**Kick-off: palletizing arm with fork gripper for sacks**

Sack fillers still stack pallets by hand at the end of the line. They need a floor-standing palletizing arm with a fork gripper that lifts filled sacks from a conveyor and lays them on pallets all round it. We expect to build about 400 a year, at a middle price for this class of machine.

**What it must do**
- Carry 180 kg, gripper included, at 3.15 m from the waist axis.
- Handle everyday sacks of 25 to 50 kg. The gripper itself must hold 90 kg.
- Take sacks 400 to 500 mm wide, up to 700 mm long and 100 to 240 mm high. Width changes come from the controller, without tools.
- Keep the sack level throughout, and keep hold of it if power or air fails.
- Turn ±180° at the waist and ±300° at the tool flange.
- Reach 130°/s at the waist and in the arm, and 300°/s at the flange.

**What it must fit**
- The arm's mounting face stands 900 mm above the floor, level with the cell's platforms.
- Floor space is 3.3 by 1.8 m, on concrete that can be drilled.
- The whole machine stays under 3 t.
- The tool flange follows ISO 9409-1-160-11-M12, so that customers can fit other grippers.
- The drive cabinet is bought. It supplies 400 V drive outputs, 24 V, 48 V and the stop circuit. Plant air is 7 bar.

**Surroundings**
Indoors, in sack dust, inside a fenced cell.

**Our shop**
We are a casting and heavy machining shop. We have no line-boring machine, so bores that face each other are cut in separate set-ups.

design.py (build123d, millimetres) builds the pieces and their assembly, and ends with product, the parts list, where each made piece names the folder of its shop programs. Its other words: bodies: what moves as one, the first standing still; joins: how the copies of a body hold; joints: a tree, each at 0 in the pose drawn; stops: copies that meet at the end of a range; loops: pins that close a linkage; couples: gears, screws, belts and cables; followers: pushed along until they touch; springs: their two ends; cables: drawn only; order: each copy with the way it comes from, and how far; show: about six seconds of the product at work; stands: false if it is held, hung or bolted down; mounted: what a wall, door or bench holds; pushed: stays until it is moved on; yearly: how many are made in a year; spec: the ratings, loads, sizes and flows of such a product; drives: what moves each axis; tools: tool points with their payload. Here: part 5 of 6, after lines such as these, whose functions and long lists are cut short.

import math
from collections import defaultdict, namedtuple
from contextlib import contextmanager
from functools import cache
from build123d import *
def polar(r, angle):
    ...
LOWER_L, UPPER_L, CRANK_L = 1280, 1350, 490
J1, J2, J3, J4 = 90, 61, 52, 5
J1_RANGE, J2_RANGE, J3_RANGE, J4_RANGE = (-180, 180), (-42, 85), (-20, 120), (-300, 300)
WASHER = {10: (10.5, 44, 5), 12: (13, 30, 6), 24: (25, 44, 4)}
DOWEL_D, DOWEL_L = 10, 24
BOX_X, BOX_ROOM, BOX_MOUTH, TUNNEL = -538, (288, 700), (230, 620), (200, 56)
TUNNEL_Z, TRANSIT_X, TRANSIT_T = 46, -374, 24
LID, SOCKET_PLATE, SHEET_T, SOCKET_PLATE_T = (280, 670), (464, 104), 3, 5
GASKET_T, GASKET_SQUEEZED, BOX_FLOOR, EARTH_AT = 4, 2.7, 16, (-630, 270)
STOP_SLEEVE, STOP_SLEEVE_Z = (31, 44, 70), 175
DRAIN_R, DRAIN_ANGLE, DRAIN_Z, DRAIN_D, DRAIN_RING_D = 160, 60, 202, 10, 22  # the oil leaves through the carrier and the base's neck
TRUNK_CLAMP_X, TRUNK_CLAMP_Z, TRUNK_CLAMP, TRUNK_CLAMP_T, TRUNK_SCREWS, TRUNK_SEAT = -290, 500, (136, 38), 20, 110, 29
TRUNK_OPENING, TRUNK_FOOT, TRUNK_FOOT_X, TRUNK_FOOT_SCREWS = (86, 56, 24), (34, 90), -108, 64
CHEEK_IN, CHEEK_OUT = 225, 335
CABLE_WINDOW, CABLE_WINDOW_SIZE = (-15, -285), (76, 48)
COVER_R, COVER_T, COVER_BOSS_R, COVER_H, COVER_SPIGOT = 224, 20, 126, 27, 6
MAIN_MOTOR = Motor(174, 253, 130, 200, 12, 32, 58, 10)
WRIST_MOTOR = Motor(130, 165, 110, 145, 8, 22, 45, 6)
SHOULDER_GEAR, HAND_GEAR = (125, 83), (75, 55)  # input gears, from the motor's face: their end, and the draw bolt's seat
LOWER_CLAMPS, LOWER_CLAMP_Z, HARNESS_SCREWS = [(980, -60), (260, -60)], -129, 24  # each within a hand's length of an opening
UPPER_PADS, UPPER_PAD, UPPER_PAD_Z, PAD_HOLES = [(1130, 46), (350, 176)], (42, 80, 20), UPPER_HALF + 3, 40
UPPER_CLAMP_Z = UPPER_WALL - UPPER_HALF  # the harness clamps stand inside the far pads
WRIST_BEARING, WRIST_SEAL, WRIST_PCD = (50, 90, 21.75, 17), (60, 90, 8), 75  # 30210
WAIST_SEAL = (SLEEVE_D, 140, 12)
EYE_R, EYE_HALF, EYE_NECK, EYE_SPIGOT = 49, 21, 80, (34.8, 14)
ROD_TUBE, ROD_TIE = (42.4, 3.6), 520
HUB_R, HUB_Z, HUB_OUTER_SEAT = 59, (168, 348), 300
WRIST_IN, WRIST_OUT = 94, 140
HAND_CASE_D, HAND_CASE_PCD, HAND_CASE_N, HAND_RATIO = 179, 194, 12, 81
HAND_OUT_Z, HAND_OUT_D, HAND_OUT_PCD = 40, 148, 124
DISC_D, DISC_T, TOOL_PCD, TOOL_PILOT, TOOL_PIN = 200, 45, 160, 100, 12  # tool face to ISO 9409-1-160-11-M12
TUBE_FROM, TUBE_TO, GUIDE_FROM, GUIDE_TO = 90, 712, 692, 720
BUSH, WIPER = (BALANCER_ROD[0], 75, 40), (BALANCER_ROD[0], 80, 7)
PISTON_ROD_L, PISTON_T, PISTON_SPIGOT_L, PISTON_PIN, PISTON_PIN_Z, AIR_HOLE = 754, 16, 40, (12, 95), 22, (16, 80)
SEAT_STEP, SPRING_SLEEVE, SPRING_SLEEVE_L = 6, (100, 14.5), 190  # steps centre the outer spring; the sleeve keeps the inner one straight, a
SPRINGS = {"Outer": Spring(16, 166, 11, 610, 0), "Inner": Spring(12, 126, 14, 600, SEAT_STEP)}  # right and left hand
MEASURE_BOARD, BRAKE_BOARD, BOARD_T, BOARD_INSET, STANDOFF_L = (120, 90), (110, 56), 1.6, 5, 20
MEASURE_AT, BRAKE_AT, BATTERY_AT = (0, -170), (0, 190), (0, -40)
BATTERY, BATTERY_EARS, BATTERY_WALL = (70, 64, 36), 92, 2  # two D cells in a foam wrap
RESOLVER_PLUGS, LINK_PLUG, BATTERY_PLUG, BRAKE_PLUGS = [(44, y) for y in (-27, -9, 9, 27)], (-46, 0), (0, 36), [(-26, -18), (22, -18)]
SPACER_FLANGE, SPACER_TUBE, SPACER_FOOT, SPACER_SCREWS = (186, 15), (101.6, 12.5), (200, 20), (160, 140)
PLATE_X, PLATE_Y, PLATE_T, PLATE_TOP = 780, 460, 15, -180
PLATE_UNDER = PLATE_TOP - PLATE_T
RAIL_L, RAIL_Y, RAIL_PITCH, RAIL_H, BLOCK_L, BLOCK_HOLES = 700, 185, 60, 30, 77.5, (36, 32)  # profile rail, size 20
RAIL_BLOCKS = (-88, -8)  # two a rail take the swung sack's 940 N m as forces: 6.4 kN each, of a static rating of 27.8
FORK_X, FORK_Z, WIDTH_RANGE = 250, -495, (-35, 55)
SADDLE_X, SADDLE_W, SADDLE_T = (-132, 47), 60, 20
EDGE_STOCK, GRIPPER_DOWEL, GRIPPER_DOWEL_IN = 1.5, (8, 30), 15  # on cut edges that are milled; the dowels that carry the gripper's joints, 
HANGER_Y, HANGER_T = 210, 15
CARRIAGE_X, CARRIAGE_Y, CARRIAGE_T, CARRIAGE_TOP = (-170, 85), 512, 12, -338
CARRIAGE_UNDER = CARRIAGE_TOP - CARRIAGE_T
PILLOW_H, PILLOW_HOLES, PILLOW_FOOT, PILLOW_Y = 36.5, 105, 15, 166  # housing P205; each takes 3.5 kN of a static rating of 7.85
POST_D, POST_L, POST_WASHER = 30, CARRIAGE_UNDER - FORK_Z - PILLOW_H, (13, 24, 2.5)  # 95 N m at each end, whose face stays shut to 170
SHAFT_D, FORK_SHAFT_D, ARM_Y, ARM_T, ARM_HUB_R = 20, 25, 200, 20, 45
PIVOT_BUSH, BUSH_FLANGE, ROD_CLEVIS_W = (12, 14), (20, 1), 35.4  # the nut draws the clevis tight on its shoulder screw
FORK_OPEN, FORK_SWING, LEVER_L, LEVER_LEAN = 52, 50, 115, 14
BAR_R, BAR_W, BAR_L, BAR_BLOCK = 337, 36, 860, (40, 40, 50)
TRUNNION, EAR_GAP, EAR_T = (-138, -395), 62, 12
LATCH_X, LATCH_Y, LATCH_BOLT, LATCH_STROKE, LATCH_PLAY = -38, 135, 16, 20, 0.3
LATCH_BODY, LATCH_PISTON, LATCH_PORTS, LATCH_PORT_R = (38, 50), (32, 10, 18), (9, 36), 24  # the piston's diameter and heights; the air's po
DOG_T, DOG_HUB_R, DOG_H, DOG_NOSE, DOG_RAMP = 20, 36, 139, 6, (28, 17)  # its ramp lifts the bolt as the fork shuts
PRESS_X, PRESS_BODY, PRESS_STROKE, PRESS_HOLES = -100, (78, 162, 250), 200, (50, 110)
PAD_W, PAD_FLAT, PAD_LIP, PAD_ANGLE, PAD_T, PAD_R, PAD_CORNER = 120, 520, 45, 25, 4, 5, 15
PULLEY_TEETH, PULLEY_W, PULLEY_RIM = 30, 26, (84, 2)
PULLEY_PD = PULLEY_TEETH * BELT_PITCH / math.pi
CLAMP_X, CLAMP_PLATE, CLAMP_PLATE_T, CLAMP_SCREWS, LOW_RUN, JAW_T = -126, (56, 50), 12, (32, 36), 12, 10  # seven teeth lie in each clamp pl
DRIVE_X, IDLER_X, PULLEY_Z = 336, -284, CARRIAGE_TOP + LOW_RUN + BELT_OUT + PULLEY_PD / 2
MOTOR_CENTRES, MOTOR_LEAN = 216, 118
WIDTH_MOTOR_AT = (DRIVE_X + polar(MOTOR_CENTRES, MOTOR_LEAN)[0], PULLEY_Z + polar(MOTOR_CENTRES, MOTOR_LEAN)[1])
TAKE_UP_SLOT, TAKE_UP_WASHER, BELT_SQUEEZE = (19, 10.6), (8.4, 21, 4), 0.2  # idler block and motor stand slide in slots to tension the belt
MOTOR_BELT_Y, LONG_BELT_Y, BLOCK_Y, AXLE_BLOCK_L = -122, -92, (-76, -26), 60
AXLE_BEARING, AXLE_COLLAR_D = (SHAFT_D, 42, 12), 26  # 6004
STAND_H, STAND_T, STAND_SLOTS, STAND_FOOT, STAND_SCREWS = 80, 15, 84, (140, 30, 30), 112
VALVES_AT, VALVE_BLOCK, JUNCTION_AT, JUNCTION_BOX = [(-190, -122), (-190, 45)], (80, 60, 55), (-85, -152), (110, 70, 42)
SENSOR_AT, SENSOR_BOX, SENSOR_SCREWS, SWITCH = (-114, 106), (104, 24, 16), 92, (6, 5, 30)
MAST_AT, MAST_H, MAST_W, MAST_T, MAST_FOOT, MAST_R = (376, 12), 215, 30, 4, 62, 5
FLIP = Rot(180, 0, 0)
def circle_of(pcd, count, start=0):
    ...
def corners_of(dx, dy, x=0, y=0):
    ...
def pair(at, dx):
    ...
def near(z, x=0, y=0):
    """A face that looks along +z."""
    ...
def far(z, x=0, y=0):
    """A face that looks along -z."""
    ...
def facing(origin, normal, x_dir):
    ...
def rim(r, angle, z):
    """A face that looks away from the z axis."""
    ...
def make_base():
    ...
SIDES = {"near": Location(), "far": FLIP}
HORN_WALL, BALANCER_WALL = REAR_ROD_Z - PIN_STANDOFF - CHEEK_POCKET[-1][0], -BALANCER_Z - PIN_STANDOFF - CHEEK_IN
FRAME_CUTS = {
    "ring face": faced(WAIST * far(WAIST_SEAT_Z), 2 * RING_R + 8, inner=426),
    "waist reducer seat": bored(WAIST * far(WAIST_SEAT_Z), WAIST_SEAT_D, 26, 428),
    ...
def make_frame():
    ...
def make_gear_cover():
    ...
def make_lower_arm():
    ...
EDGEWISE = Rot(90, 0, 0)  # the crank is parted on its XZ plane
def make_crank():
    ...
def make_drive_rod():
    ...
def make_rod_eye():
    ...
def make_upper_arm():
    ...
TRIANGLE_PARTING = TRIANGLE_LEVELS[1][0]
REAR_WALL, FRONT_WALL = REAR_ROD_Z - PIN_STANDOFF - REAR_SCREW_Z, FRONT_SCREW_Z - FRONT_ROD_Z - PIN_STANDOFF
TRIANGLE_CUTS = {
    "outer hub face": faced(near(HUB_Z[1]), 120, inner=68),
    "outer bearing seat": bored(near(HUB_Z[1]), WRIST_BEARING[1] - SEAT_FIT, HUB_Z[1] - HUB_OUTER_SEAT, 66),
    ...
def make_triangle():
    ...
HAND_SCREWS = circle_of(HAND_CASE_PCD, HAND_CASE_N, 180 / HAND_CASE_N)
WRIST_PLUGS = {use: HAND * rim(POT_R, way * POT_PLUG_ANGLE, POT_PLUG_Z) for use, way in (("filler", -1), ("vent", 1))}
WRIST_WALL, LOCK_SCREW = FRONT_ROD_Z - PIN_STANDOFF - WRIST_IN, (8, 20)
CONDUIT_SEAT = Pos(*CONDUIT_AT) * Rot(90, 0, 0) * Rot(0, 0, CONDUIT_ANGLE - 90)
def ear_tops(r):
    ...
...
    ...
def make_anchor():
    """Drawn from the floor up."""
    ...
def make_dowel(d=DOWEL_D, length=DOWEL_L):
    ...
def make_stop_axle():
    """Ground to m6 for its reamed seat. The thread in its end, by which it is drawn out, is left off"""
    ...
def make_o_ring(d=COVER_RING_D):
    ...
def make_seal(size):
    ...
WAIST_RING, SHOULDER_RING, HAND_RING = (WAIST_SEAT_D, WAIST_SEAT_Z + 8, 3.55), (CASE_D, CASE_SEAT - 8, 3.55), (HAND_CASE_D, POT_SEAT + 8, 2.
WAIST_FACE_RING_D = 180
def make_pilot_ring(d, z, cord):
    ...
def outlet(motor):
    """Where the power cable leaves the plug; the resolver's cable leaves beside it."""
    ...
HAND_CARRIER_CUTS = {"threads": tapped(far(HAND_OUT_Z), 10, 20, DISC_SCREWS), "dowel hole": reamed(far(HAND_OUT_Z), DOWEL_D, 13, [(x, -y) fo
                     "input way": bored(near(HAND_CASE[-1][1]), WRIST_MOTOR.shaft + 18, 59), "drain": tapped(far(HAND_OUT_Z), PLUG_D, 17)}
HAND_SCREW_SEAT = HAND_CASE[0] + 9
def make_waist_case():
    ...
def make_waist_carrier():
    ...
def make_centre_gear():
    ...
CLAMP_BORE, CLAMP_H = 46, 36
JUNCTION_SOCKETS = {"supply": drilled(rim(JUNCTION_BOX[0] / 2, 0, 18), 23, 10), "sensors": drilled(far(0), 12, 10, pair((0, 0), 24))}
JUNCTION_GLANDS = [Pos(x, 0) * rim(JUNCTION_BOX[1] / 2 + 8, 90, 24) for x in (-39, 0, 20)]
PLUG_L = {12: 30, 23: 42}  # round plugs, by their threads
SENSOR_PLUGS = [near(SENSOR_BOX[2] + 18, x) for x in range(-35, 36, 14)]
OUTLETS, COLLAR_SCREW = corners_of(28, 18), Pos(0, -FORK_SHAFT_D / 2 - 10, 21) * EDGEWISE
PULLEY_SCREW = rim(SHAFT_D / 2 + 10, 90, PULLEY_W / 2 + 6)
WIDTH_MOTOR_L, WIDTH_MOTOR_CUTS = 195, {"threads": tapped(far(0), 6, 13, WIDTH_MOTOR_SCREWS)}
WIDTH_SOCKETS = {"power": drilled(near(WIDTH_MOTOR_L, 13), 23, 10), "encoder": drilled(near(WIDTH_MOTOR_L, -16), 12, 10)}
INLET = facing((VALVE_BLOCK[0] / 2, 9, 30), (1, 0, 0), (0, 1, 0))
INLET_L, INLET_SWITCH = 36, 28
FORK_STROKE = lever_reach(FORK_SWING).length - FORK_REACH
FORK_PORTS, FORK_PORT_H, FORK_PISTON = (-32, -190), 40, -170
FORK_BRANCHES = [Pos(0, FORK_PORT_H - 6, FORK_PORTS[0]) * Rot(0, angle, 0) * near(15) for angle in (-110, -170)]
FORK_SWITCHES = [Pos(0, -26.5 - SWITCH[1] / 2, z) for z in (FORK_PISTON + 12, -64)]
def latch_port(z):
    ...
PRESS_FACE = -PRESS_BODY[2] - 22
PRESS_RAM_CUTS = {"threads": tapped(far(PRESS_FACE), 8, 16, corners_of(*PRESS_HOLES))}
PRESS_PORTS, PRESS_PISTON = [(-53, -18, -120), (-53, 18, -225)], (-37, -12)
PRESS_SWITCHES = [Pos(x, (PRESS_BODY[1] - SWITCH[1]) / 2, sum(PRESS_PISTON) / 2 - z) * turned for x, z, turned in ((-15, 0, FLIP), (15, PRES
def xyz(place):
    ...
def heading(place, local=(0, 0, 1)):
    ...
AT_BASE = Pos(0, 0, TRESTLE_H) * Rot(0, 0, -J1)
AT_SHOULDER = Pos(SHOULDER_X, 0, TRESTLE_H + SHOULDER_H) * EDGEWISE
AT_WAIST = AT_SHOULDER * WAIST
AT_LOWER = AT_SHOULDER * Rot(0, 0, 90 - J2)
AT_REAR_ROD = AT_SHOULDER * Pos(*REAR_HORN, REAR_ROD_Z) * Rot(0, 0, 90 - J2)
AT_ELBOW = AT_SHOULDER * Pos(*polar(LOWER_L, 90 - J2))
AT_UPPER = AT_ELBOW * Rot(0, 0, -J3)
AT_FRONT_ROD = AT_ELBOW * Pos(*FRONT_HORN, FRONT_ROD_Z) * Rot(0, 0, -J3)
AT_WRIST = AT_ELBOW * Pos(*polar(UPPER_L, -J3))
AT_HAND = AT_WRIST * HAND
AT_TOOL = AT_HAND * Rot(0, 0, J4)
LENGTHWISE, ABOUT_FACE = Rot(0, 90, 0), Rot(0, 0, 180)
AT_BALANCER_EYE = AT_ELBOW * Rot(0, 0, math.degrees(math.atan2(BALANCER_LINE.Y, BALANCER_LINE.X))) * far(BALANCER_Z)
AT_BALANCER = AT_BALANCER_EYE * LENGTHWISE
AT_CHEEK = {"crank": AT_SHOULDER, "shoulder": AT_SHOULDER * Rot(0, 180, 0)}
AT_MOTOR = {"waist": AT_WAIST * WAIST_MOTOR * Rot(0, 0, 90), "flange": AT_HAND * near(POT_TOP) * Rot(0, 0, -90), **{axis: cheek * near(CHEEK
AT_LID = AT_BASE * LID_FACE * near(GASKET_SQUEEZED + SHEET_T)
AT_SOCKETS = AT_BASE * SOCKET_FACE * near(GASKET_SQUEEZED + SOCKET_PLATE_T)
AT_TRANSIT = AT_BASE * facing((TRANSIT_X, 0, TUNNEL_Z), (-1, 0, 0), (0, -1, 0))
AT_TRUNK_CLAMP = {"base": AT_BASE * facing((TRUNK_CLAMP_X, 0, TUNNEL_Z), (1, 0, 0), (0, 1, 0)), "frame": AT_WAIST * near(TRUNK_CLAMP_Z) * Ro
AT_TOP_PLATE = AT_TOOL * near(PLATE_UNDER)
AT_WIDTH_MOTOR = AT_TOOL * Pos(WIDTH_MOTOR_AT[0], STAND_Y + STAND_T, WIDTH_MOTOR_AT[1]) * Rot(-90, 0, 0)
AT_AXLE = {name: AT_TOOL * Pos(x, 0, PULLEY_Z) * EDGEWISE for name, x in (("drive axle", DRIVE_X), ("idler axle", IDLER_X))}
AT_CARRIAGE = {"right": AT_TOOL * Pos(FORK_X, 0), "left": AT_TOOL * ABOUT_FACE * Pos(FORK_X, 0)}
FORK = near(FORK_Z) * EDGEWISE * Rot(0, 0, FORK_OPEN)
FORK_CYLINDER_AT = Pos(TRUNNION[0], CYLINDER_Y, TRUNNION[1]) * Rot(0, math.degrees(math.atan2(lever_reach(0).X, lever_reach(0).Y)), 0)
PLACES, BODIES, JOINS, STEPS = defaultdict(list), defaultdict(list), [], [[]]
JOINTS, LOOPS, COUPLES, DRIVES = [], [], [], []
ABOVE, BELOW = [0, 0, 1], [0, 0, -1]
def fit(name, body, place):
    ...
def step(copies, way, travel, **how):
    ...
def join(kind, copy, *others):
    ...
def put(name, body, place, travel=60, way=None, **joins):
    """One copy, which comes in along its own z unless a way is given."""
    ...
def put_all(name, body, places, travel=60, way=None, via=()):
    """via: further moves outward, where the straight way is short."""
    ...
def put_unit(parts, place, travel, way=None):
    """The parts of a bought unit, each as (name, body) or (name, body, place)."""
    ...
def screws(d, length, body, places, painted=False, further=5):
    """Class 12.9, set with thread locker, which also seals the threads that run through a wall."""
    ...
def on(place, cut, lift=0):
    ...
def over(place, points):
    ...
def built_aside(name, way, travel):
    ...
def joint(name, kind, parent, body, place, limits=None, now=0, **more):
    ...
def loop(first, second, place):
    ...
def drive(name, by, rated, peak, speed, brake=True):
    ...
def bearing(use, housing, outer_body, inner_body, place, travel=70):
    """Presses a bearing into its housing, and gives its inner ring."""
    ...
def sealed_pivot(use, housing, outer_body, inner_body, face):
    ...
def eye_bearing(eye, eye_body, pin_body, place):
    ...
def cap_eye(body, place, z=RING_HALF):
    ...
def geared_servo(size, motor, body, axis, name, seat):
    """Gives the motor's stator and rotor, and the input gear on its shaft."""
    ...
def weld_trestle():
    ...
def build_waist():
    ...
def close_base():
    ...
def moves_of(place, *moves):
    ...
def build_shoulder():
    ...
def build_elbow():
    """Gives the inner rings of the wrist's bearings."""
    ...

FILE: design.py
def build_wrist(rings):
    put("Wrist housing", "wrist", AT_WRIST, 400, heading(AT_UPPER, (1, 0, 0)))
    for turned, inner in zip(SIDES.values(), rings):
        put("Wrist shim", "wrist", AT_WRIST * turned * near(WRIST_OUT))
        put("Wrist shaft", "wrist", AT_WRIST * turned, 100, press=[inner])
        put_all("Sunk screw", "wrist", on(AT_WRIST * turned, WRIST_SHAFT_CUTS["screw holes"]), 25)
    put("Conduit clamp", "wrist", AT_WRIST * CONDUIT_SEAT, 20)
    for top in ear_tops(WRIST_SEAL[0] / 2 + LOCK_SCREW[1]):
        put("Lock screw", "wrist", AT_WRIST * top, 30)
    _, carrier, _ = put_unit([("Hand reducer case", "wrist"), ("Hand reducer carrier", "gripper", AT_TOOL), ("Hand O-ring", "wrist")], AT_HAND, -80)
    put("Oil plug", "gripper", AT_TOOL * HAND_CARRIER_CUTS["drain"].face, 20)
    screws(8, 30, "wrist", over(AT_HAND * far(HAND_SCREW_SEAT), HAND_SCREWS))
    put("Dowel", "gripper", AT_TOOL * near(HAND_OUT_Z - DOWEL_L / 2, *DISC_DOWEL[0]), -30, press=[carrier])
    put("Tool disc", "gripper", AT_TOOL, -40)
    screws(10, 45, "gripper", on(AT_TOOL, TOOL_DISC_CUTS["screw holes"]))
    motor, gear = geared_servo("Wrist", WRIST_MOTOR, "wrist", "flange", "Hand input gear", HAND_GEAR[1])
    for face in WRIST_PLUGS.values():
        put("Oil plug", "wrist", AT_WRIST * face, 20)
    back = WRIST_IN - HOSE_BRACKET.thickness
    put("Hose bracket", "wrist", AT_WRIST * near(back), 150, heading(AT_WRIST, (1, 0, 0)))
    screws(8, 20, "wrist", [AT_WRIST * far(back, *at) for at in BRACKET_SCREWS])
    put("Hose clamp", "wrist", AT_WRIST * near(WRIST_IN, *BRACKET_CLAMP))
    screws(6, 12, "wrist", [AT_WRIST * far(back, *BRACKET_CLAMP)])
    joint("wrist", "hinge", "upper arm", "wrist", AT_WRIST)
    joint("flange", "hinge", "wrist", "gripper", AT_HAND, J4_RANGE, J4)
    COUPLES.append({"follows": "flange rotor", "drive": "flange", "ratio": HAND_RATIO, "between": [gear, carrier], "unit": True})
    drive("flange", motor, 400, 1000, 300)


def weld_rod(name, body, start, length, ends):
    """ends: the body that each eye is pinned to, and the eye's side."""
    rod = put(name, body, start * Pos(EYE_NECK, 0) * LENGTHWISE)
    eyes = [start * end * turned for end, turned in zip((Location(), Pos(length, 0) * ABOUT_FACE), ends.values())]
    for place, pinned_to in zip(eyes, ends):
        eye_bearing(put("Rod eye", body, place, 30, heading(place, (-1, 0, 0)), weld=[rod]), body, pinned_to, place)
    return eyes


def draw_pin(body, face, wall):
    """A screw from behind the wall holds the pin's collar against the casting."""
    put("Pin washer", body, face * far(-wall), 20)
    screws(12, 35 if wall < 55 else 45, body, [face * far(-wall - WASHER[12][2])], painted=True)


def rod_pin(body, casting, face, wall):
    put("Rod pin", body, face, 50, press=[casting])
    draw_pin(body, face, wall)


def build_levelling():
    put("Rod pin", "wrist", AT_WRIST * WRIST_HOUSING_CUTS["horn pin seat"].face, 50, press=["Wrist housing-1"])
    put("Horn screw", "wrist", AT_WRIST * WRIST_HOUSING_CUTS["horn screw hole"].face, 45)
    rod_pin("frame", "Frame-1", AT_SHOULDER * FRAME_CUTS["horn pin seat"].face, HORN_WALL)
    with built_aside("triangle and front rod", heading(AT_ELBOW), 220):
        eyes = weld_rod("Front tube", "front rod", AT_FRONT_ROD, UPPER_L, {"triangle": FLIP, "wrist": Location()})
        pin = put("Rod pin", "triangle", AT_ELBOW * TRIANGLE_CUTS["front pin seat"].face, -50)
        cap_eye("triangle", eyes[0])
        triangle = put("Triangle", "triangle", AT_ELBOW, 100, press=[pin])
        draw_pin("triangle", AT_ELBOW * TRIANGLE_CUTS["front pin seat"].face, FRONT_WALL)
        sealed_pivot("Pivot", triangle, "triangle", "lower arm", AT_ELBOW * far(HUB_Z[0]))
        rod_pin("triangle", triangle, AT_ELBOW * TRIANGLE_CUTS["rear pin seat"].face, REAR_WALL)
    bearing("Pivot", triangle, "triangle", "lower arm", AT_ELBOW * near(HUB_OUTER_SEAT))
    put("Lock nut", "lower arm", AT_ELBOW * near(LOCK_NUT_Z))
    put("Hub cap", "triangle", AT_ELBOW * near(HUB_Z[1]), press=[triangle])
    cap_eye("wrist", eyes[1])
    with built_aside("rear rod", heading(AT_REAR_ROD), 60):
        eyes = weld_rod("Rear tube", "rear rod", AT_REAR_ROD, LOWER_L, {"frame": Location(), "triangle": Location()})
    for body, place in zip(("frame", "triangle"), eyes):
        cap_eye(body, place)
    tie = fit("Cable tie", "front rod", AT_FRONT_ROD * Pos(UPPER_L - ROD_TIE, 0) * LENGTHWISE)
    step([tie], None, 0, in_place="tied")
    join("tie", tie, "Front tube-1")
    joint("triangle", "hinge", "lower arm", "triangle", AT_ELBOW * near(TRIANGLE_PARTING))
    joint("rear rod", "hinge", "frame", "rear rod", AT_REAR_ROD)
    joint("front rod", "hinge", "triangle", "front rod", AT_FRONT_ROD)
    loop("rear rod", "triangle", AT_REAR_ROD * Pos(LOWER_L, 0))
    loop("front rod", "wrist", AT_FRONT_ROD * Pos(UPPER_L, 0))


def build_balancer():
    foot = AT_BALANCER_EYE * Pos(balancer_length(J2), 0) * ABOUT_FACE
    rod_pin("frame", "Frame-1", AT_SHOULDER * FRAME_CUTS["balancer pin seat"].face, BALANCER_WALL)
    with built_aside("balancer", heading(foot), 160):
        rod_end = AT_BALANCER * near(PISTON_AT + SEAT_STEP)
        rod = put("Piston rod", "balancer rod", rod_end)
        plug = put("Rod foot", "balancer rod", rod_end * near(PISTON_ROD_L), 30, weld=[rod])
        eye_bearing(put("Rod eye", "balancer rod", foot, 30, heading(AT_BALANCER), weld=[plug]), "balancer rod", "frame", foot)
        with built_aside("guide", heading(AT_BALANCER * FLIP), 450):
            guide = put("Balancer guide", "balancer", AT_BALANCER)
            put("Balancer bush", "balancer", AT_BALANCER * near(BALANCER_GUIDE[0] + 4), press=[guide])
            put("Wiper", "balancer", AT_BALANCER * near(GUIDE_TO - WIPER[2]), 20, press=[guide])
        for name, spring in SPRINGS.items():
            put(f"{name} spring", "balancer", AT_BALANCER * near(PISTON_AT + spring.seat), -400)
        put("Spring sleeve", "balancer rod", rod_end, -220)
        put("Piston", "balancer rod", AT_BALANCER * near(PISTON_AT), -50)
        put("Piston pin", "balancer rod", rod_end * rim(-PISTON_PIN[1] / 2, 0, PISTON_PIN_Z), 140, press=[rod])  # a press holds the springs back meanwhile
        step([fit("Wear ring", "balancer rod", AT_BALANCER * near(PISTON_AT + RING_GROOVE[1]))], None, 0, in_place="wound")
        with built_aside("barrel", heading(AT_BALANCER * FLIP), 450):
            barrel = put("Balancer tube", "balancer", AT_BALANCER * near(TUBE_FROM))
            head = put("Balancer head", "balancer", AT_BALANCER, -30, weld=[barrel])
            eye_bearing(put("Rod eye", "balancer", AT_BALANCER_EYE, 30, heading(AT_BALANCER * FLIP), weld=[head]), "balancer", "lower arm", AT_BALANCER_EYE)
        for name, place in zip(("Grease nipple", "Breather"), on(AT_BALANCER, BALANCER_HEAD_CUTS["nipple and breather threads"])):
            put(name, "balancer", place, 15)
        for face in radial(GUIDE_SCREW_Z):
            screws(8, 20, "balancer", [AT_BALANCER * face])
    cap_eye("frame", foot)
    cap_eye("lower arm", AT_BALANCER_EYE)
    joint("balancer", "hinge", "lower arm", "balancer", AT_BALANCER_EYE)
    joint("balancer rod", "slide", "balancer", "balancer rod", AT_BALANCER * near(GUIDE_TO), (balancer_length(0), balancer_length(J2_RANGE[1])), balancer_length(J2))
    loop("balancer rod", "frame", foot)


def build_gripper_frame():
    put("Tool dowel", "gripper", AT_TOOL * near(-DOWEL_L / 2, *TOOL_DOWEL[0]), -30, press=["Tool disc-1"])
    with built_aside("spacer", BELOW, 40):  # fillet welds all round, with a leg of 12
        neck = put("Spacer tube", "gripper", AT_TOOL * near(PLATE_TOP + SPACER_FOOT[1]))
        put("Spacer head", "gripper", AT_TOOL, weld=[neck])
        put("Spacer foot", "gripper", AT_TOOL * near(PLATE_TOP), -60, weld=[neck])
    screws(12, 35, "gripper", over(AT_TOOL * far(-SPACER_FLANGE[1]), TOOL_SCREWS))
    top, cuts = AT_TOOL * near(PLATE_TOP), TOP_PLATE_CUTS
    with built_aside("top plate", BELOW, 260):
        put("Top plate", "gripper", AT_TOP_PLATE)
        for y in (-RAIL_Y, RAIL_Y):
            put("Rail", "gripper", AT_TOP_PLATE * far(0, 0, y))
            screws(5, 20, "gripper", over(AT_TOP_PLATE * far(-9, 0, y), RAIL_HOLES))
        for side, carriage in AT_CARRIAGE.items():
            for x in RAIL_BLOCKS:
                put_all("Rail block", f"{side} carriage", [carriage * far(PLATE_UNDER, x, y) for y in (-RAIL_Y, RAIL_Y)], 200 - x, heading(carriage, (1, 0, 0)))
        put_all("Buffer", "gripper", [AT_TOP_PLATE * far(0, *at) for at in BUFFERS], 20)
        put("Valve block", "gripper", top * Pos(*VALVES_AT[0]))
        put_unit([("Valve block", "gripper"), ("Inlet valve", "gripper", top * Pos(*VALVES_AT[1]) * INLET)], top * Pos(*VALVES_AT[1]), 60)
        screws(5, 20, "gripper", on(AT_TOP_PLATE, cuts["valve threads"], 10))
        put("Junction box", "gripper", top * Pos(*JUNCTION_AT))
        screws(5, 20, "gripper", on(AT_TOP_PLATE, cuts["junction box screw holes"]))
        put("Hose mast", "gripper", top * Pos(*MAST_AT))
        screws(6, 16, "gripper", on(AT_TOP_PLATE, cuts["mast threads"], MAST_T))
        clamps = [top * facing((*MAST_AT, z), (1, 0, 0), (0, 1, 0)) for z in MAST_CLAMPS]
        put_all("Hose clamp", "gripper", clamps)
        screws(6, 10, "gripper", [clamp * far(-MAST_T) for clamp in clamps])
        build_width_drive()
    screws(12, 30, "gripper", on(AT_TOP_PLATE, cuts["spacer screw holes"]))
    for unit, sockets in ((top * Pos(*JUNCTION_AT), JUNCTION_SOCKETS), (AT_WIDTH_MOTOR, WIDTH_SOCKETS)):
        for socket in sockets.values():
            put_all(f"M{socket.d} plug", "gripper", on(unit, socket), 15)


def pulley(body, shaft, belt_y, groove):
    """groove: the angle at which one of the belt's teeth lies."""
    place = AT_AXLE[body] * near(-belt_y) * Rot(0, 0, groove)
    copy = put("Pulley", body, place, 90)
    put("Hub lock", body, place * near(-PULLEY_W / 2), 90, clamp=[shaft, copy])
    return copy


def belt(name, start, end, y):
    lean = math.degrees(math.atan2(end[1] - start[1], end[0] - start[0]))
    copy = fit(name, "gripper", AT_TOOL * Pos(start[0], y, start[1]) * EDGEWISE * Rot(0, 0, lean))
    step([copy], None, 0, in_place="wound")
    return copy


def screw_through_plate(places):
    put_all("Take-up washer", "gripper", places, 10)
    screws(8, 35, "gripper", [place * near(TAKE_UP_WASHER[2]) for place in places])


def build_width_drive():
    wheels = {}
    for (body, place), run in zip(AT_AXLE.items(), (DRIVE_X - IDLER_X, 0)):
        middle = place * near(-BLOCK_MID)
        block = put("Axle block", "gripper", middle, 60, BELOW)
        screw_through_plate(on(middle, AXLE_BLOCK_CUTS["threads"], PLATE_T))
        for turned in SIDES.values():
            bearing("Axle", block, "gripper", body, middle * turned * near(BLOCK_W / 2 - AXLE_BEARING[2]), 20)
        shaft = put(body.capitalize(), body, place, -135)
        put("Axle spacer", body, place * near(-BLOCK_Y[0]), 90)
        wheels[body] = pulley(body, shaft, LONG_BELT_Y, -90 - math.degrees(2 * run / PULLEY_PD))
        joint(body, "hinge", "gripper", body, middle)
    driven = pulley("drive axle", "Drive axle-1", MOTOR_BELT_Y, MOTOR_LEAN + 90)
    foot, rotor = AT_TOOL * near(PLATE_TOP, *STAND_FOOT_AT), AT_WIDTH_MOTOR * Rot(0, 0, -MOTOR_LEAN - 90)
    put("Stand foot", "gripper", foot)
    screws(8, 30, "gripper", on(foot, STAND_FOOT_CUTS["foot threads"], PLATE_T))
    put("Motor stand", "gripper", AT_WIDTH_MOTOR * FLIP, 60, ABOVE)
    screw_through_plate(on(foot, STAND_FOOT_CUTS["stand threads"], STAND_T))
    put_unit([("Width motor", "gripper"), ("Width motor shaft", "width rotor", rotor)], AT_WIDTH_MOTOR, 70)
    screws(6, 25, "gripper", on(AT_WIDTH_MOTOR, WIDTH_MOTOR_CUTS["threads"], STAND_T))
    wheel = rotor * near(MOTOR_BELT_Y - STAND_Y - STAND_T)
    driver = put("Motor pulley", "width rotor", wheel, -90)
    put("Set screw", "width rotor", wheel * PULLEY_SCREW, 15)
    joint("width", "hinge", "gripper", "width rotor", AT_WIDTH_MOTOR, [math.degrees(2 * x / PULLEY_PD) for x in WIDTH_RANGE])
    COUPLES.append({"follows": "drive axle", "drive": "width", "between": [driven, driver], "belt": belt("Motor belt", WIDTH_MOTOR_AT, (DRIVE_X, PULLEY_Z), MOTOR_BELT_Y)})
    COUPLES.append({"follows": "idler axle", "drive": "drive axle", "between": [wheels["idler axle"], wheels["drive axle"]],
                    "belt": belt("Long belt", (IDLER_X, PULLEY_Z), (DRIVE_X, PULLEY_Z), LONG_BELT_Y)})
    drive("width", ["Width motor-1", "Width motor shaft-1"], 29, 80, 360)  # swung at 1.65 g, the sack pulls the belt with 1460 N: 56 N m on the brake


def drive_dowels(body, holes, pressed_in):
    """Dowels that are driven through one piece into the blind holes of the next."""
    for pin in put_all("Gripper dowel", body, [hole * near(-GRIPPER_DOWEL_IN) for hole in holes], 40):
        join("press", pin, pressed_in)


def screw_posts(body, length, places):
    put_all("Post washer", body, places, 10)
    screws(12, length, body, [place * near(POST_WASHER[2]) for place in places])


def clamp_belt(side):
    """The toothed plate lies inside the belt: under the high run, and on the low one. Gives the plate."""
    body = f"{side} carriage"
    foot = AT_CARRIAGE[side] * near(CARRIAGE_TOP, CLAMP_X, LONG_BELT_Y if side == "right" else -LONG_BELT_Y)
    if side == "right":
        seat = HIGH_RUN + CLAMP_PLATE_T + JAW_T
        put("High clamp", body, foot, 80, heading(foot, (-1, 0, 0)))
        drive_dowels(body, on(foot, HIGH_CLAMP_CUTS["dowel holes"]), "Carriage plate-1")
        screws(8, 80, body, on(foot, HIGH_CLAMP_CUTS["screw holes"]), further=130)
        grip = put("Clamp plate", body, foot * near(HIGH_RUN), 80, heading(foot, (-1, 0, 0)))
        put("Belt jaw", body, foot * near(seat - JAW_T), 20)
    else:
        seat = LOW_CLAMP_H + CLAMP_PLATE_T
        put("Low clamp", body, foot, 60, heading(foot, (-1, 0, 0)))
        grip = put("Clamp plate", body, foot * far(seat), -20)
    screws(6, 35, body, over(foot * near(seat), corners_of(*CLAMP_SCREWS)), further=230)
    return grip


def fit_latches(side):
    at, carriage = AT_CARRIAGE[side], f"{side} carriage"
    for end, (x, y) in LATCHES.items():
        body, place = f"{side} {end} latch", at * near(CARRIAGE_TOP, x, y)
        parts = [fit("Latch cylinder", carriage, place), fit("Latch bolt", body, place)]
        step(parts, None, 0, path=moves_of(at, (0, 0, 30), (-110, 0, 0), (0, 2 * y, 0)))
        joint(body, "slide", carriage, body, place * FLIP, (0, LATCH_STROKE))
        drive(body, parts, 50, 370, 200, brake=False)  # out by its spring, in by the air


def build_carriage(side):
    at, body, cuts = AT_CARRIAGE[side], f"{side} carriage", CARRIAGE_PLATE_CUTS
    deck = at * near(CARRIAGE_UNDER)
    saddles = [at * near(SADDLE_Z), at * far(SADDLE_Z + SADDLE_T)]
    put_all("Saddle", body, saddles, 40, BELOW)
    screws(5, 25, body, over(at * far(SADDLE_Z), [(x, way * y) for x, y in SADDLE_CUTS["screw holes"].at for way in (-1, 1)]))
    with built_aside(body, heading(at, (1, 0, 0)), 550):
        put("Carriage plate", body, deck)
        hangers = put_all("Hanger", body, [at * Pos(0, y, CARRIAGE_TOP) * EDGEWISE for y in (HANGER_Y + HANGER_T, -HANGER_Y)], 30, ABOVE)
        screws(8, 30, body, on(deck, cuts["hanger screw holes"]))
        put_all("Post", body, over(deck * near(-POST_L), POSTS), -30)
        screw_posts(body, 35, on(deck, cuts["post screw holes"]))
        press = deck * Pos(PRESS_X, 0)
        cylinder = put_unit([("Press cylinder", body), ("Press ram", f"{side} pad"), *[("Press switch", body, press * place) for place in PRESS_SWITCHES]], press, -60)[:2]
        screws(8, 25, body, on(deck, cuts["press screw holes"]))
        put("Sensor box", body, deck * far(0, *SENSOR_AT))
        screws(4, 25, body, over(deck * far(-SENSOR_BOX[2], *SENSOR_AT), pair((0, 0), SENSOR_SCREWS)))
        build_fork(side)
        put("Press pad", f"{side} pad", press * near(PRESS_FACE - PAD_T), -30)
        put_all("Button screw", f"{side} pad", on(press, PRESS_RAM_CUTS["threads"], PAD_T), 20)
    for saddle, hanger in zip(saddles, hangers):
        drive_dowels(body, on(saddle, SADDLE_CUTS["dowel holes"]), hanger)
        screws(10, 35, body, on(saddle, SADDLE_CUTS["hanger threads"], HANGER_T))
    fit_latches(side)
    grip = clamp_belt(side)
    joint(body, "slide", "gripper", body, at * near(PLATE_UNDER) * LENGTHWISE, WIDTH_RANGE)
    joint(f"{side} pad", "slide", body, f"{side} pad", press * FLIP, (0, PRESS_STROKE))
    # The clamp plate rides on a straight run of the belt.
    COUPLES.append({"follows": body, "drive": "drive axle", "ratio": -math.radians(PULLEY_PD / 2), "between": [grip, "Pulley-1"], "belt": "Long belt-1"})
    drive(f"{side} pad", cylinder, 280, 310, 300, brake=False)  # regulated to 1 bar; more would press the forks open


def build_fork(side):
    at, carriage, body = AT_CARRIAGE[side], f"{side} carriage", f"{side} fork"
    fork, trunnion = at * FORK, at * FORK_CYLINDER_AT
    pin, bar = fork * near(-CYLINDER_Y, *LEVER_PIN), fork * Pos(0, -BAR_R)
    with built_aside(body, BELOW, 320):
        shaft = put("Fork shaft", body, fork)
        for way, inward in ((1, fork * FLIP), (-1, fork)):
            dog = put("Latch dog", body, fork * Rot(0, 0, FORK_SWING - FORK_OPEN) * near(way * LATCH_Y - DOG_T / 2), way * 120)
            put("Fork hub lock", body, inward * near(-LATCH_Y - DOG_T / 2), -130, clamp=[shaft, dog])  # drawn tight last, with a feeler between dog and bolt
        for y in (-PILLOW_Y, PILLOW_Y):
            block = at * Pos(0, y, FORK_Z) * Rot(0, 0, 180 * (y > 0)) * EDGEWISE
            put_unit([("Pillow block", carriage), ("Pillow block ring", body)], block, 90)
            put("Set screw", body, block * COLLAR_SCREW, 15)
        for name, z, end in (("Swing arm", ARM_Y, fork), ("Lever arm", -ARM_Y - ARM_T, fork * Rot(0, 180, 0))):
            arm = put(name, body, fork * near(z), 50, heading(end))
            put("Fork hub lock", body, end * near(ARM_Y), 40, clamp=[shaft, arm])
            block = end * Pos(0, BAR_TOP + BAR_BLOCK[2] / 2, ARM_Y + ARM_T)
            put("Bar block", body, block)
            drive_dowels(body, on(block, BAR_BLOCK_CUTS["dowel holes"]), arm)
            screws(8, 35, body, on(block, BAR_BLOCK_CUTS["arm threads"], ARM_T))
        put("Lever bush", body, pin * near(-ARM_T / 2), 25, press=[arm])
        put("Tine bar", body, bar, 50, heading(bar * BAR_UNDER))
        screws(8, 50, body, on(bar, TINE_BAR_CUTS["block screw holes"]))
        put_all("Tine", body, [fork * Pos(0, BAR_TOP, z) for z in TINES], 50, heading(bar * BAR_UNDER))
        screws(5, 35, body, on(bar, TINE_BAR_CUTS["cross screw holes"]))
        switches = [("Fork switch", f"{side} cylinder", trunnion * place) for place in FORK_SWITCHES]
        cylinder = put_unit([("Fork cylinder", f"{side} cylinder"), ("Fork piston", f"{side} piston"), *switches], trunnion, -200)[:2]
        put("Shoulder screw", f"{side} piston", pin * near(ROD_CLEVIS_W / 2), 55)
        put("Nut", f"{side} piston", pin * far(-ROD_CLEVIS_W / 2), 20)
    screw_posts(carriage, 40, over(at * far(FORK_Z + PILLOW_H - PILLOW_FOOT), POSTS))
    for name, way in (("inner", -1), ("outer", 1)):
        ear = at * Pos(TRUNNION[0], CYLINDER_Y + way * EAR_GAP / 2, TRUNNION[1]) * Rot(0, 0, 90 + 90 * way) * EDGEWISE
        with built_aside(f"{side} {name} ear", heading(ear), 16):
            put("Ear bush", carriage, ear, -20, press=[put("Trunnion ear", carriage, ear)])
    screws(6, 25, carriage, on(at * near(CARRIAGE_UNDER), CARRIAGE_PLATE_CUTS["ear screw holes"]))
    joint(body, "hinge", carriage, body, fork * FLIP, (0, FORK_SWING))
    joint(f"{side} cylinder", "hinge", carriage, f"{side} cylinder", trunnion * EDGEWISE)
    joint(f"{side} piston", "slide", f"{side} cylinder", f"{side} piston", trunnion, (0, FORK_STROKE))
    loop(f"{side} piston", body, pin)
    # The air moves the fork with 1370 N at 7 bar, on a lever of 95. Once it is shut, the latches hold it, with or without air.
    drive(body, cylinder, 115, 130, 180, brake=False)


ANCHORED = weld_trestle()
build_waist()
close_base()
build_shoulder()
build_wrist(build_elbow())
build_levelling()
build_balancer()
build_gripper_frame()

for hand in AT_CARRIAGE:
    build_carriage(hand)


# ======== Cables and hoses: a route is a list of (body, point)
CABLES = []


def route(body, place, *points):
    return [(body, (place * Pos(*point)).position) for point in points]


def tangents(way):
    runs = [(b - a).normalized() for (_, a), (_, b) in zip(way, way[1:])]
    return [runs[0], *[(before + after).normalized() for before, after in zip(runs, runs[1:])], runs[-1]]


def strand(way, radius, angle):
    """One cable of a bundle that starts with the trunk, beside the bundle's middle; angle: where it lies over the waist."""
    side, points = Vector(1, 0, 0), []
    for (body, point), along, lag in zip(way, tangents(way), TRUNK_LAG + [0] * len(way)):
        side, (u, v) = (side - along * side.dot(along)).normalized(), polar(radius, angle - lag * J1)
        points.append((body, point + side * u + along.cross(side) * v))
    return points


def port(body, place, point, out):
    """A cable's end, and the way in which the cable leaves it."""
    return body, (place * Pos(*point)).position, Vector(heading(place, out))


def cable(d, colour, start, way, end):
    way = [start[:2], *way, end[:2]]
    along = [start[2], *tangents(way)[1:-1], -end[2]]
    CABLES.append({"d": d, "finish": f"{colour} plastic", "through": [[body, xyz(Pos(point)), xyz(Pos(t))] for (body, point), t in zip(way, along)]})


def socket_pin(use, x=0, y=0):
    return port("base", AT_SOCKETS, (SOCKETS[use][0] + x, y, -20), (0, 0, -1))


def board_plug(at, plug):
    return port("base", AT_LID, (at[0] + plug[0], at[1] + plug[1], -STANDOFF_L - BOARD_T), (0, 0, -1))


def motor_lead(axis, motor, body, way):
    x, y, z = outlet(motor)
    return port(body, AT_MOTOR[axis], (way * x, y, z), (0, -1, 0))


def round_plug(unit, socket, k=0):
    return port("gripper", on(unit, socket)[k], (0, 0, PLUG_L[socket.d]), (0, 0, 1))


def from_box(start, lane):
    """From a socket or a plug to the mouth of the tunnel."""
    x, y, z = (AT_BASE.inverse() * Pos(start[1])).position
    _, lane_y, lane_z = (AT_BASE.inverse() * Pos(lane[0][1])).position
    return route("base", AT_BASE, (0.55 * x - 200, (y + lane_y) / 2, (min(z, 150) + lane_z) / 2)) + lane


def through_clamps(clamps, foot):
    last, first = (Vector(*at, foot + CLAMP_H) for at in clamps)
    lead = Vector(30, 0, 0)
    return [tuple(point) for point in (first - lead, first, last, last + lead)]


TRUNK = (route("base", AT_BASE, *[(x, 0, TUNNEL_Z) for x in (-440, TRANSIT_X - 20, TRANSIT_X, TRUNK_CLAMP_X, TRUNK_CLAMP_X + 20)], (-140, 0, 48), (-40, 0, 88), (-2, 0, 175), (0, 0, 260))
         + route("frame", AT_WAIST, *[(0, 0, z) for z in (380, TRUNK_CLAMP_Z - 20, TRUNK_CLAMP_Z, TRUNK_CLAMP_Z + 20)]))
TRUNK_LAG = [1, 1, 1, 1, 1, 0.8, 0.65, 0.5, 0.35, 0.15]  # the share of the waist's turn by which each point stays behind the frame
ARMS = (TRUNK + route("frame", AT_SHOULDER, (-292, -250), (-250, -185), (-170, -108)) + route("lower arm", AT_LOWER, (20, -15), *through_clamps(LOWER_CLAMPS, LOWER_CLAMP_Z), (1150, -20, -12))
        + route("upper arm", AT_UPPER, (8, 5), (110, 135), *through_clamps(UPPER_PADS, UPPER_CLAMP_Z), (1280, 5)))
MAST_X = MAST_AT[0] + CLAMP_H
UNDER_WRIST = route("wrist", AT_WRIST, (-18, -55, 0), (15, -140, 14), (80, -182, 46))
# The loop is free from the bracket's clamp to the mast's upper one, and long enough to wind round the wrist at both ends of the flange's range.
# Its ties keep it leaning to the far side
FREE_LOOP = route("wrist", AT_WRIST, (445, 170, 120), (495, 300, 60), (565, 425, -80), (630, 500, -250), (720, 530, -430), (795, 470, -540),
                  (840, 350, -575), (840, 205, -525), (805, 75, -375), (760, -25, -220), (705, -110, -110))
DRESS_PACK = (ARMS + UNDER_WRIST + route("wrist", AT_WRIST * CONDUIT_SEAT, *[(0, y, CLAMP_H) for y in (-25, 0, 25)])
              + route("wrist", AT_WRIST, (264, -162, 168), (355, -85, 172), (420, 10, 138), *[(BRACKET_CLAMP[0], BRACKET_CLAMP[1] + y, WRIST_IN + CLAMP_H) for y in (-15, 25)])
              + FREE_LOOP + route("gripper", AT_TOOL, *[(MAST_X, MAST_AT[1], z) for z in (35, -30, -88)]))
HOSE_TIES = (-18, -13, -11, -9, -7, -5)  # the points of the dress pack at which a tie holds the bundle together


def wire_arm():
    for axis, angles, pin in (("waist", (123, 99), 0), ("shoulder", (57, 81), -1), ("crank", (270, 295), 1)):
        for d, way, start in ((14, 1, socket_pin("Power", 18 * pin - 9)), (8, -1, board_plug(MEASURE_AT, RESOLVER_PLUGS[("waist", "shoulder", "crank").index(axis)]))):
            x, _, z = outlet(MAIN_MOTOR)
            lane = from_box(start, strand(TRUNK, 31, angles[0]) if way > 0 else strand(TRUNK, 33, angles[1]))
            if axis == "waist":
                lane += route("frame", AT_MOTOR[axis], (-146 - 3 * way, -76 + 7 * way, 120), (-134 - 6 * way, -118 + 4 * way, 174 + 8 * way), (way * x - 90, -184 + 3 * way, 202 + 9 * way), (way * x - 26, -180, 222 + 5 * way))
            else:
                across = -1 if axis == "shoulder" else 1
                window_x, window_y = across * CABLE_WINDOW[0] + way * x, CABLE_WINDOW[1]
                lane += route("frame", AT_CHEEK[axis], (-across * 277 - 7 * way, -234, 37), (-across * 214 - 8, -190 + across * 7 * way, 62), (-across * 136, -202 + across * 5 * way, 98 + across * 7 * way),
                              (window_x - across * 42, window_y + 15, 152), (window_x, window_y, 235), (window_x, window_y, 330), (way * x, window_y + 20, 470), (way * x, -186, CHEEK_OUT + COVER_H + z - 14))
            cable(d, "#77797c", start, lane, motor_lead(axis, MAIN_MOTOR, "frame", way))
    for d, way, angle, start in ((10, 1, 216, socket_pin("Power", 27)), (7, -1, 288, board_plug(MEASURE_AT, RESOLVER_PLUGS[3]))):
        z = way * outlet(WRIST_MOTOR).X
        lane = from_box(start, strand(ARMS, 16, angle)) + route("wrist", AT_WRIST, (15, -30, z), (82, -46, z), (124, 6, z))
        cable(d, "black", start, lane, motor_lead("flange", WRIST_MOTOR, "wrist", way))
    cable(8, "black", socket_pin("Signal"), route("base", AT_BASE, (-625, -165, 148)), board_plug(MEASURE_AT, LINK_PLUG))
    cable(4, "red", port("base", AT_LID, (*BATTERY_AT, -SHEET_T - BATTERY[2]), (0, 0, -1)), route("base", AT_LID, (*BATTERY_AT, -52), (0, -42, -66), (0, -88, -94)), board_plug(MEASURE_AT, BATTERY_PLUG))
    cable(5, "#9bb52c", socket_pin("Power", -27, -13), route("base", AT_BASE, (EARTH_AT[0], 160, 90)), port("base", AT_BASE * near(BOX_FLOOR, *EARTH_AT), (0, -22, 4), (0, -1, 0)))
    for plug, x in zip(BRAKE_PLUGS, (-12, 12)):
        cable(6, "black", socket_pin("Power", x, 12), route("base", AT_BASE, (BOX_X + plug[0] - 50, 150 - x, 150)), board_plug(BRAKE_AT, plug))


# From the carriage plate's top: to one latch round its inner edge, and to the other under it, clear of belt and dogs, and up through its small window.
LATCH_TUBES = [[(-184, 228, -6), (-160, 165, 18), (-110, 137, 11)],
               [(-212, 238, -30), (-192, 190, -6), (-176, 110, -34), (-160, 40, -22), (-156, -125, -22), (-146, -168, -10), (-126, -162, 12), (-98, -138, 10)]]
LATCH_LEADS = [[(-110, 137, 32), (-170, 142, 14), (-186, 140, -30), (-165, 122, -80), (-130, 108, -78)],
               [(-95, -140, 34), (-130, -176, 14), (-138, -170, -18), (-148, -120, -28), (-148, 40, -32), (-140, 88, -72), (-115, 100, -74)]]


def latch_end(side, latch, z):
    return port(f"{side} carriage", AT_CARRIAGE[side] * near(CARRIAGE_TOP, *latch) * latch_port(z), (0, 0, 0), (0, 0, 1))


def wire_gripper():
    top = AT_TOOL * near(PLATE_TOP)
    box, inlet = top * Pos(*JUNCTION_AT), top * Pos(*VALVES_AT[1]) * INLET
    for d, colour, radius, angle, start, points, end in (
        (20, "black", 0, 0, socket_pin("Tool"), [(400, -22, 36), (375, -110, 18), (310, -180, 14), (150, -165, 16)], round_plug(box, JUNCTION_SOCKETS["supply"])),
        (10, "#1f6fd0", 16, 0, socket_pin("Air"), [(435, 40, 30), (350, 160, 14), (200, 180, 10), (0, 165, 14), (-58, 96, 28)], port("gripper", inlet, (0, 0, INLET_L), (0, 0, 1))),
        (8, "#d9772b", 16, 72, socket_pin("Tool", 9, 9), [(384, -3, 52), (383, 28, 21), (355, 160, 60), (290, 210, 80)], round_plug(AT_WIDTH_MOTOR, WIDTH_SOCKETS["power"])),
        (7, "#3d7a3a", 16, 144, socket_pin("Tool", -9, 9), [(388, 45, 62), (350, 180, 72), (268, 226, 82)], round_plug(AT_WIDTH_MOTOR, WIDTH_SOCKETS["encoder"])),
    ):
        cable(d, colour, start, from_box(start, strand(DRESS_PACK, radius, angle)) + route("gripper", top, *points), end)
    sleeve_start = (*UNDER_WRIST[0], tangents(DRESS_PACK)[len(ARMS)])  # a black sleeve guards the bundle under the wrist
    cable(CLAMP_BORE - 2, "black", sleeve_start, UNDER_WRIST[1:], port("wrist", AT_WRIST * CONDUIT_SEAT, (0, -7, CLAMP_H), (0, -1, 0)))
    cable(8, "#1f6fd0", port("gripper", top, (VALVES_AT[1][0], VALVES_AT[1][1] - 17.5, 30), (0, -1, 0)), [], port("gripper", top, (VALVES_AT[0][0], VALVES_AT[0][1] + 17.5, 30), (0, 1, 0)))
    for gland, point, end in zip(JUNCTION_GLANDS, ((-148, -72, 34), (-100, -20, 34), (-92, 10, 80)), (
        port("gripper", top, (-172, VALVES_AT[0][1] + 17.5, 40), (0, 1, 0)),
        port("gripper", inlet, (-18, 10, 0), (0, 0, 1)),
        port("gripper", inlet, (0, INLET_SWITCH, 22), (0, 1, 0)),
    )):
        cable(5, "black", port("gripper", box * gland, (0, 0, 0), (0, 0, 1)), route("gripper", top, point), end)
    for side, (valve_x, valve_y), way in (("left", VALVES_AT[0], -1), ("right", VALVES_AT[1], 1)):
        at, carriage = AT_CARRIAGE[side], f"{side} carriage"
        for (dx, dy), k in zip(OUTLETS, (0, 0, 1, 1)):
            x, y, down = valve_x + dx, valve_y + dy, TUBE_WINDOW_X - dx
            lane = route("gripper", top, ((x + down) / 2, y, 80 + (x - down) / 2), (down + 2, y, 62), (down, y, 5), (down + 30, y, -48 + dx))
            if dy * way > 0:
                cylinder = at * FORK_CYLINDER_AT
                lane += route("gripper", top, (-110, way * 135, -75 + dx)) + route(f"{side} cylinder", cylinder, (-105, 45, FORK_PORTS[k]), (-40, 85, FORK_PORTS[k]))
                end = port(f"{side} cylinder", cylinder, (0, FORK_PORT_H, FORK_PORTS[k]), (0, 1, 0))
            else:
                press, (px, py, pz) = at * near(CARRIAGE_UNDER, PRESS_X), PRESS_PORTS[k]
                lane += route("gripper", top, (-170, y, -100 + dx / 2)) + route(carriage, press, (px - 80, py + 25, 20), (px - 45, py, -55))
                end = port(carriage, press, (px, py, pz), (0, 0, 1))
            cable(8, "#1f6fd0", port("gripper", top, (x, y, VALVE_BLOCK[2] + 10), (0, 0, 1)), lane, end)
        for branch, latch, points in zip(FORK_BRANCHES, LATCHES.values(), LATCH_TUBES):
            cable(4, "#1f6fd0", port(f"{side} cylinder", at * FORK_CYLINDER_AT * branch, (0, 0, 0), (0, 0, 1)), route(carriage, at * near(CARRIAGE_TOP), *points), latch_end(side, latch, LATCH_PORTS[0]))


def wire_switches():
    """Each carriage's six switches meet in its sensor box, whose lead hangs in a loop from the junction box."""
    loops = {"left": [(-25, -140, -345), (-30, -150, -280)], "right": [(20, 110, -350), (0, 20, -290), (-20, -92, -282), (-58, -140, -268)]}
    for k, (side, points) in enumerate(loops.items()):
        at, carriage = AT_CARRIAGE[side], f"{side} carriage"
        box, press, cylinder = at * far(CARRIAGE_UNDER, *SENSOR_AT), at * near(CARRIAGE_UNDER, PRESS_X), at * FORK_CYLINDER_AT
        switches = [(f"{side} cylinder", cylinder * place * turned, sag) for place, turned, sag in zip(FORK_SWITCHES, (Location(), FLIP), ((30, -22, 70), (14, 22, 34)))]
        switches += [(carriage, press * place, sag) for place, sag in zip(PRESS_SWITCHES, ((10, -15, 42), (3, 16, 70)))]
        leads = [(port(body, place, (0, 0, SWITCH[2] / 2), (0, 0, 1)), route(body, place, sag)) for body, place, sag in switches]
        leads[2:2] = [(latch_end(side, latch, LATCH_PORTS[1]), route(carriage, at * near(CARRIAGE_TOP), *way)) for latch, way in zip(LATCHES.values(), LATCH_LEADS)]
        for (start, way), plug in zip(leads, SENSOR_PLUGS):
            cable(3, "black", start, way, port(carriage, box * plug, (0, 0, 0), (0, 0, 1)))
        cable(6, "black", port(carriage, box, (-SENSOR_BOX[0] / 2, 0, SENSOR_BOX[2] / 2), (-1, 0, 0)), route("gripper", AT_TOOL, *points),
              round_plug(AT_TOOL * near(PLATE_TOP, *JUNCTION_AT), JUNCTION_SOCKETS["sensors"], k))


def tie_hoses():
    for k in HOSE_TIES:
        body, point = DRESS_PACK[k]
        across, (head, *band) = Plane(point, z_dir=tangents(DRESS_PACK)[k]).location, circle_of(CLAMP_BORE - 1, 8)
        cable(3, "black", port(body, across, head, (0, 1, 0)), route(body, across, *band), port(body, across, head, (0, -1, 0)))


def cable_block(place, size, thickness):
    """A soft block with a hole for each cable that passes its place; drawn as squeezed"""
    with BuildPart() as block:
        with BuildSketch():
            RectangleRounded(*size)
            for lead in CABLES:
                points = [(place.inverse() * Pos(*point)).position for _, point, _ in lead["through"]]
                for x, y, _ in (p for p in points if abs(p.Z) < 1 and p.length < size[1]):
                    with Locations((x, y)):
                        Circle(lead["d"] / 2, mode=Mode.SUBTRACT)
        extrude(amount=thickness / 2, both=True)
    return block.part


def make_cable_transit():
    """Shuts the connector box off from the tunnel."""
    return cable_block(AT_TRANSIT, (*TUNNEL, 8), TRANSIT_T)


def make_trunk_insert():
    return cable_block(AT_TRUNK_CLAMP["base"], TRUNK_OPENING, TRUNK_CLAMP_T)


wire_arm()
wire_gripper()
wire_switches()
tie_hoses()

if __name__ == "__main__":
    assembly = Compound(children=[
        *[at * make_trestle_foot() for at in PLACES["Trestle foot"]],  # Trestle foot
        *[at * make_trestle_leg() for at in PLACES["Trestle leg"]],  # Trestle leg
        *[at * make_trestle_rail() for at in PLACES["Trestle rail"]],  # Trestle rail
        *[at * make_trestle_beam() for at in PLACES["Trestle beam"]],  # Trestle beam
        *[at * make_trestle_tie() for at in PLACES["Trestle tie"]],  # Trestle tie
        *[at * make_trestle_top() for at in PLACES["Trestle top"]],  # Trestle top
        *[at * make_trestle_pad() for at in PLACES["Trestle pad"]],  # Trestle pad
        *[at * make_guide_sleeve() for at in PLACES["Guide sleeve"]],  # Guide sleeve
        *[at * make_frame() for at in PLACES["Frame"]],  # Frame
        *[at * make_base() for at in PLACES["Base"]],  # Base
        *[at * make_stop_pin() for at in PLACES["Stop pin"]],  # Stop pin
        *[at * make_stop_cover() for at in PLACES["Stop cover"]],  # Stop cover
        *[at * make_cable_sleeve() for at in PLACES["Cable sleeve"]],  # Cable sleeve
        *[at * make_cable_liner() for at in PLACES["Cable liner"]],  # Cable liner
        *[at * make_trunk_clamp() for at in PLACES["Trunk clamp"]],  # Trunk clamp
        *[at * make_trunk_bracket() for at in PLACES["Trunk bracket"]],  # Trunk bracket
        *[at * make_waist_pinion() for at in PLACES["Waist pinion"]],  # Waist pinion
        *[at * make_socket_gasket() for at in PLACES["Socket gasket"]],  # Socket gasket
        *[at * make_socket_plate() for at in PLACES["Socket plate"]],  # Socket plate
        *[at * make_lid_gasket() for at in PLACES["Lid gasket"]],  # Lid gasket
        *[at * make_lid() for at in PLACES["Lid"]],  # Lid
        *[at * make_button_guard() for at in PLACES["Button guard"]],  # Button guard
        *[at * make_measurement_board() for at in PLACES["Measurement board"]],  # Measurement board
        *[at * make_brake_board() for at in PLACES["Brake board"]],  # Brake board
        *[at * make_lower_arm() for at in PLACES["Lower arm"]],  # Lower arm
        *[at * make_crank() for at in PLACES["Crank"]],  # Crank
        *[at * make_gear_cover() for at in PLACES["Gear cover"]],  # Gear cover
        *[at * make_upper_arm() for at in PLACES["Upper arm"]],  # Upper arm
        *[at * make_elbow_shim() for at in PLACES["Elbow shim"]],  # Elbow shim
        *[at * make_triangle_shaft() for at in PLACES["Triangle shaft"]],  # Triangle shaft
        *[at * make_balancer_shaft() for at in PLACES["Balancer shaft"]],  # Balancer shaft
        *[at * make_drive_rod() for at in PLACES["Drive rod"]],  # Drive rod
        *[at * make_clevis_pin() for at in PLACES["Clevis pin"]],  # Clevis pin
        *[at * make_clevis_sleeve() for at in PLACES["Clevis sleeve"]],  # Clevis sleeve
        *[at * make_rod_cap() for at in PLACES["Rod cap"]],  # Rod cap
        *[at * make_wrist_housing() for at in PLACES["Wrist housing"]],  # Wrist housing
        *[at * make_wrist_shim() for at in PLACES["Wrist shim"]],  # Wrist shim
        *[at * make_wrist_shaft() for at in PLACES["Wrist shaft"]],  # Wrist shaft
        *[at * make_tool_disc() for at in PLACES["Tool disc"]],  # Tool disc
        *[at * make_hose_bracket() for at in PLACES["Hose bracket"]],  # Hose bracket
        *[at * make_rod_pin() for at in PLACES["Rod pin"]],  # Rod pin
        *[at * make_front_tube() for at in PLACES["Front tube"]],  # Front tube
        *[at * make_rod_eye() for at in PLACES["Rod eye"]],  # Rod eye
        *[at * make_triangle() for at in PLACES["Triangle"]],  # Triangle
        *[at * make_hub_cap() for at in PLACES["Hub cap"]],  # Hub cap
        *[at * make_rear_tube() for at in PLACES["Rear tube"]],  # Rear tube
        *[at * make_piston_rod() for at in PLACES["Piston rod"]],  # Piston rod
        *[at * make_rod_foot() for at in PLACES["Rod foot"]],  # Rod foot
        *[at * make_spring_sleeve() for at in PLACES["Spring sleeve"]],  # Spring sleeve
        *[at * make_balancer_guide() for at in PLACES["Balancer guide"]],  # Balancer guide
        *[at * make_outer_spring() for at in PLACES["Outer spring"]],  # Outer spring
        *[at * make_inner_spring() for at in PLACES["Inner spring"]],  # Inner spring
        *[at * make_piston() for at in PLACES["Piston"]],  # Piston
        *[at * make_balancer_tube() for at in PLACES["Balancer tube"]],  # Balancer tube
        *[at * make_balancer_head() for at in PLACES["Balancer head"]],  # Balancer head
        *[at * make_spacer_tube() for at in PLACES["Spacer tube"]],  # Spacer tube
        *[at * make_spacer_head() for at in PLACES["Spacer head"]],  # Spacer head
        *[at * make_spacer_foot() for at in PLACES["Spacer foot"]],  # Spacer foot
        *[at * make_top_plate() for at in PLACES["Top plate"]],  # Top plate
        *[at * make_hose_mast() for at in PLACES["Hose mast"]],  # Hose mast
        *[at * make_axle_block() for at in PLACES["Axle block"]],  # Axle block
        *[at * make_drive_axle() for at in PLACES["Drive axle"]],  # Drive axle
        *[at * make_idler_axle() for at in PLACES["Idler axle"]],  # Idler axle
        *[at * make_motor_stand() for at in PLACES["Motor stand"]],  # Motor stand
        *[at * make_stand_foot() for at in PLACES["Stand foot"]],  # Stand foot
        *[at * make_saddle() for at in PLACES["Saddle"]],  # Saddle
        *[at * make_carriage_plate() for at in PLACES["Carriage plate"]],  # Carriage plate
        *[at * make_hanger() for at in PLACES["Hanger"]],  # Hanger
        *[at * make_post() for at in PLACES["Post"]],  # Post
        *[at * make_press_pad() for at in PLACES["Press pad"]],  # Press pad
        *[at * make_fork_shaft() for at in PLACES["Fork shaft"]],  # Fork shaft
        *[at * make_latch_dog() for at in PLACES["Latch dog"]],  # Latch dog
        *[at * make_swing_arm() for at in PLACES["Swing arm"]],  # Swing arm
        *[at * make_bar_block() for at in PLACES["Bar block"]],  # Bar block
        *[at * make_lever_arm() for at in PLACES["Lever arm"]],  # Lever arm
        *[at * make_tine_bar() for at in PLACES["Tine bar"]],  # Tine bar
        *[at * make_tine() for at in PLACES["Tine"]],  # Tine
        *[at * make_trunnion_ear() for at in PLACES["Trunnion ear"]],  # Trunnion ear
        *[at * make_high_clamp() for at in PLACES["High clamp"]],  # High clamp
        *[at * make_belt_jaw() for at in PLACES["Belt jaw"]],  # Belt jaw
        *[at * make_low_clamp() for at in PLACES["Low clamp"]],  # Low clamp
        *[at * make_anchor() for at in PLACES["Anchor"]],  # Anchor
        *[at * make_waist_case() for at in PLACES["Waist reducer case"]],  # Waist reducer case
        *[at * make_waist_carrier() for at in PLACES["Waist reducer carrier"]],  # Waist reducer carrier
        *[at * make_centre_gear() for at in PLACES["Centre gear"]],  # Centre gear
        *[at * make_pilot_ring(*WAIST_RING) for at in PLACES["Waist case O-ring"]],  # Waist case O-ring
        *[at * make_o_ring(WAIST_FACE_RING_D) for at in PLACES["Waist face O-ring"]],  # Waist face O-ring
        *[at * make_o_ring(DRAIN_RING_D) for at in PLACES["Waist drain O-ring"]],  # Waist drain O-ring
        *[at * make_dowel() for at in PLACES["Dowel"]],  # Dowel
        *[at * make_stop_axle() for at in PLACES["Stop axle"]],  # Stop axle
        *[at * ring(*STOP_SLEEVE) for at in PLACES["Stop sleeve"]],  # Stop sleeve
        *[at * make_dowel(TOOL_PIN) for at in PLACES["Tool dowel"]],  # Tool dowel
        *[at * make_dowel(*GRIPPER_DOWEL) for at in PLACES["Gripper dowel"]],  # Gripper dowel
        *[at * make_seal(WAIST_SEAL) for at in PLACES["Waist seal"]],  # Waist seal
        *[at * ring(*WASHER[24]) for at in PLACES["Base washer"]],  # Base washer
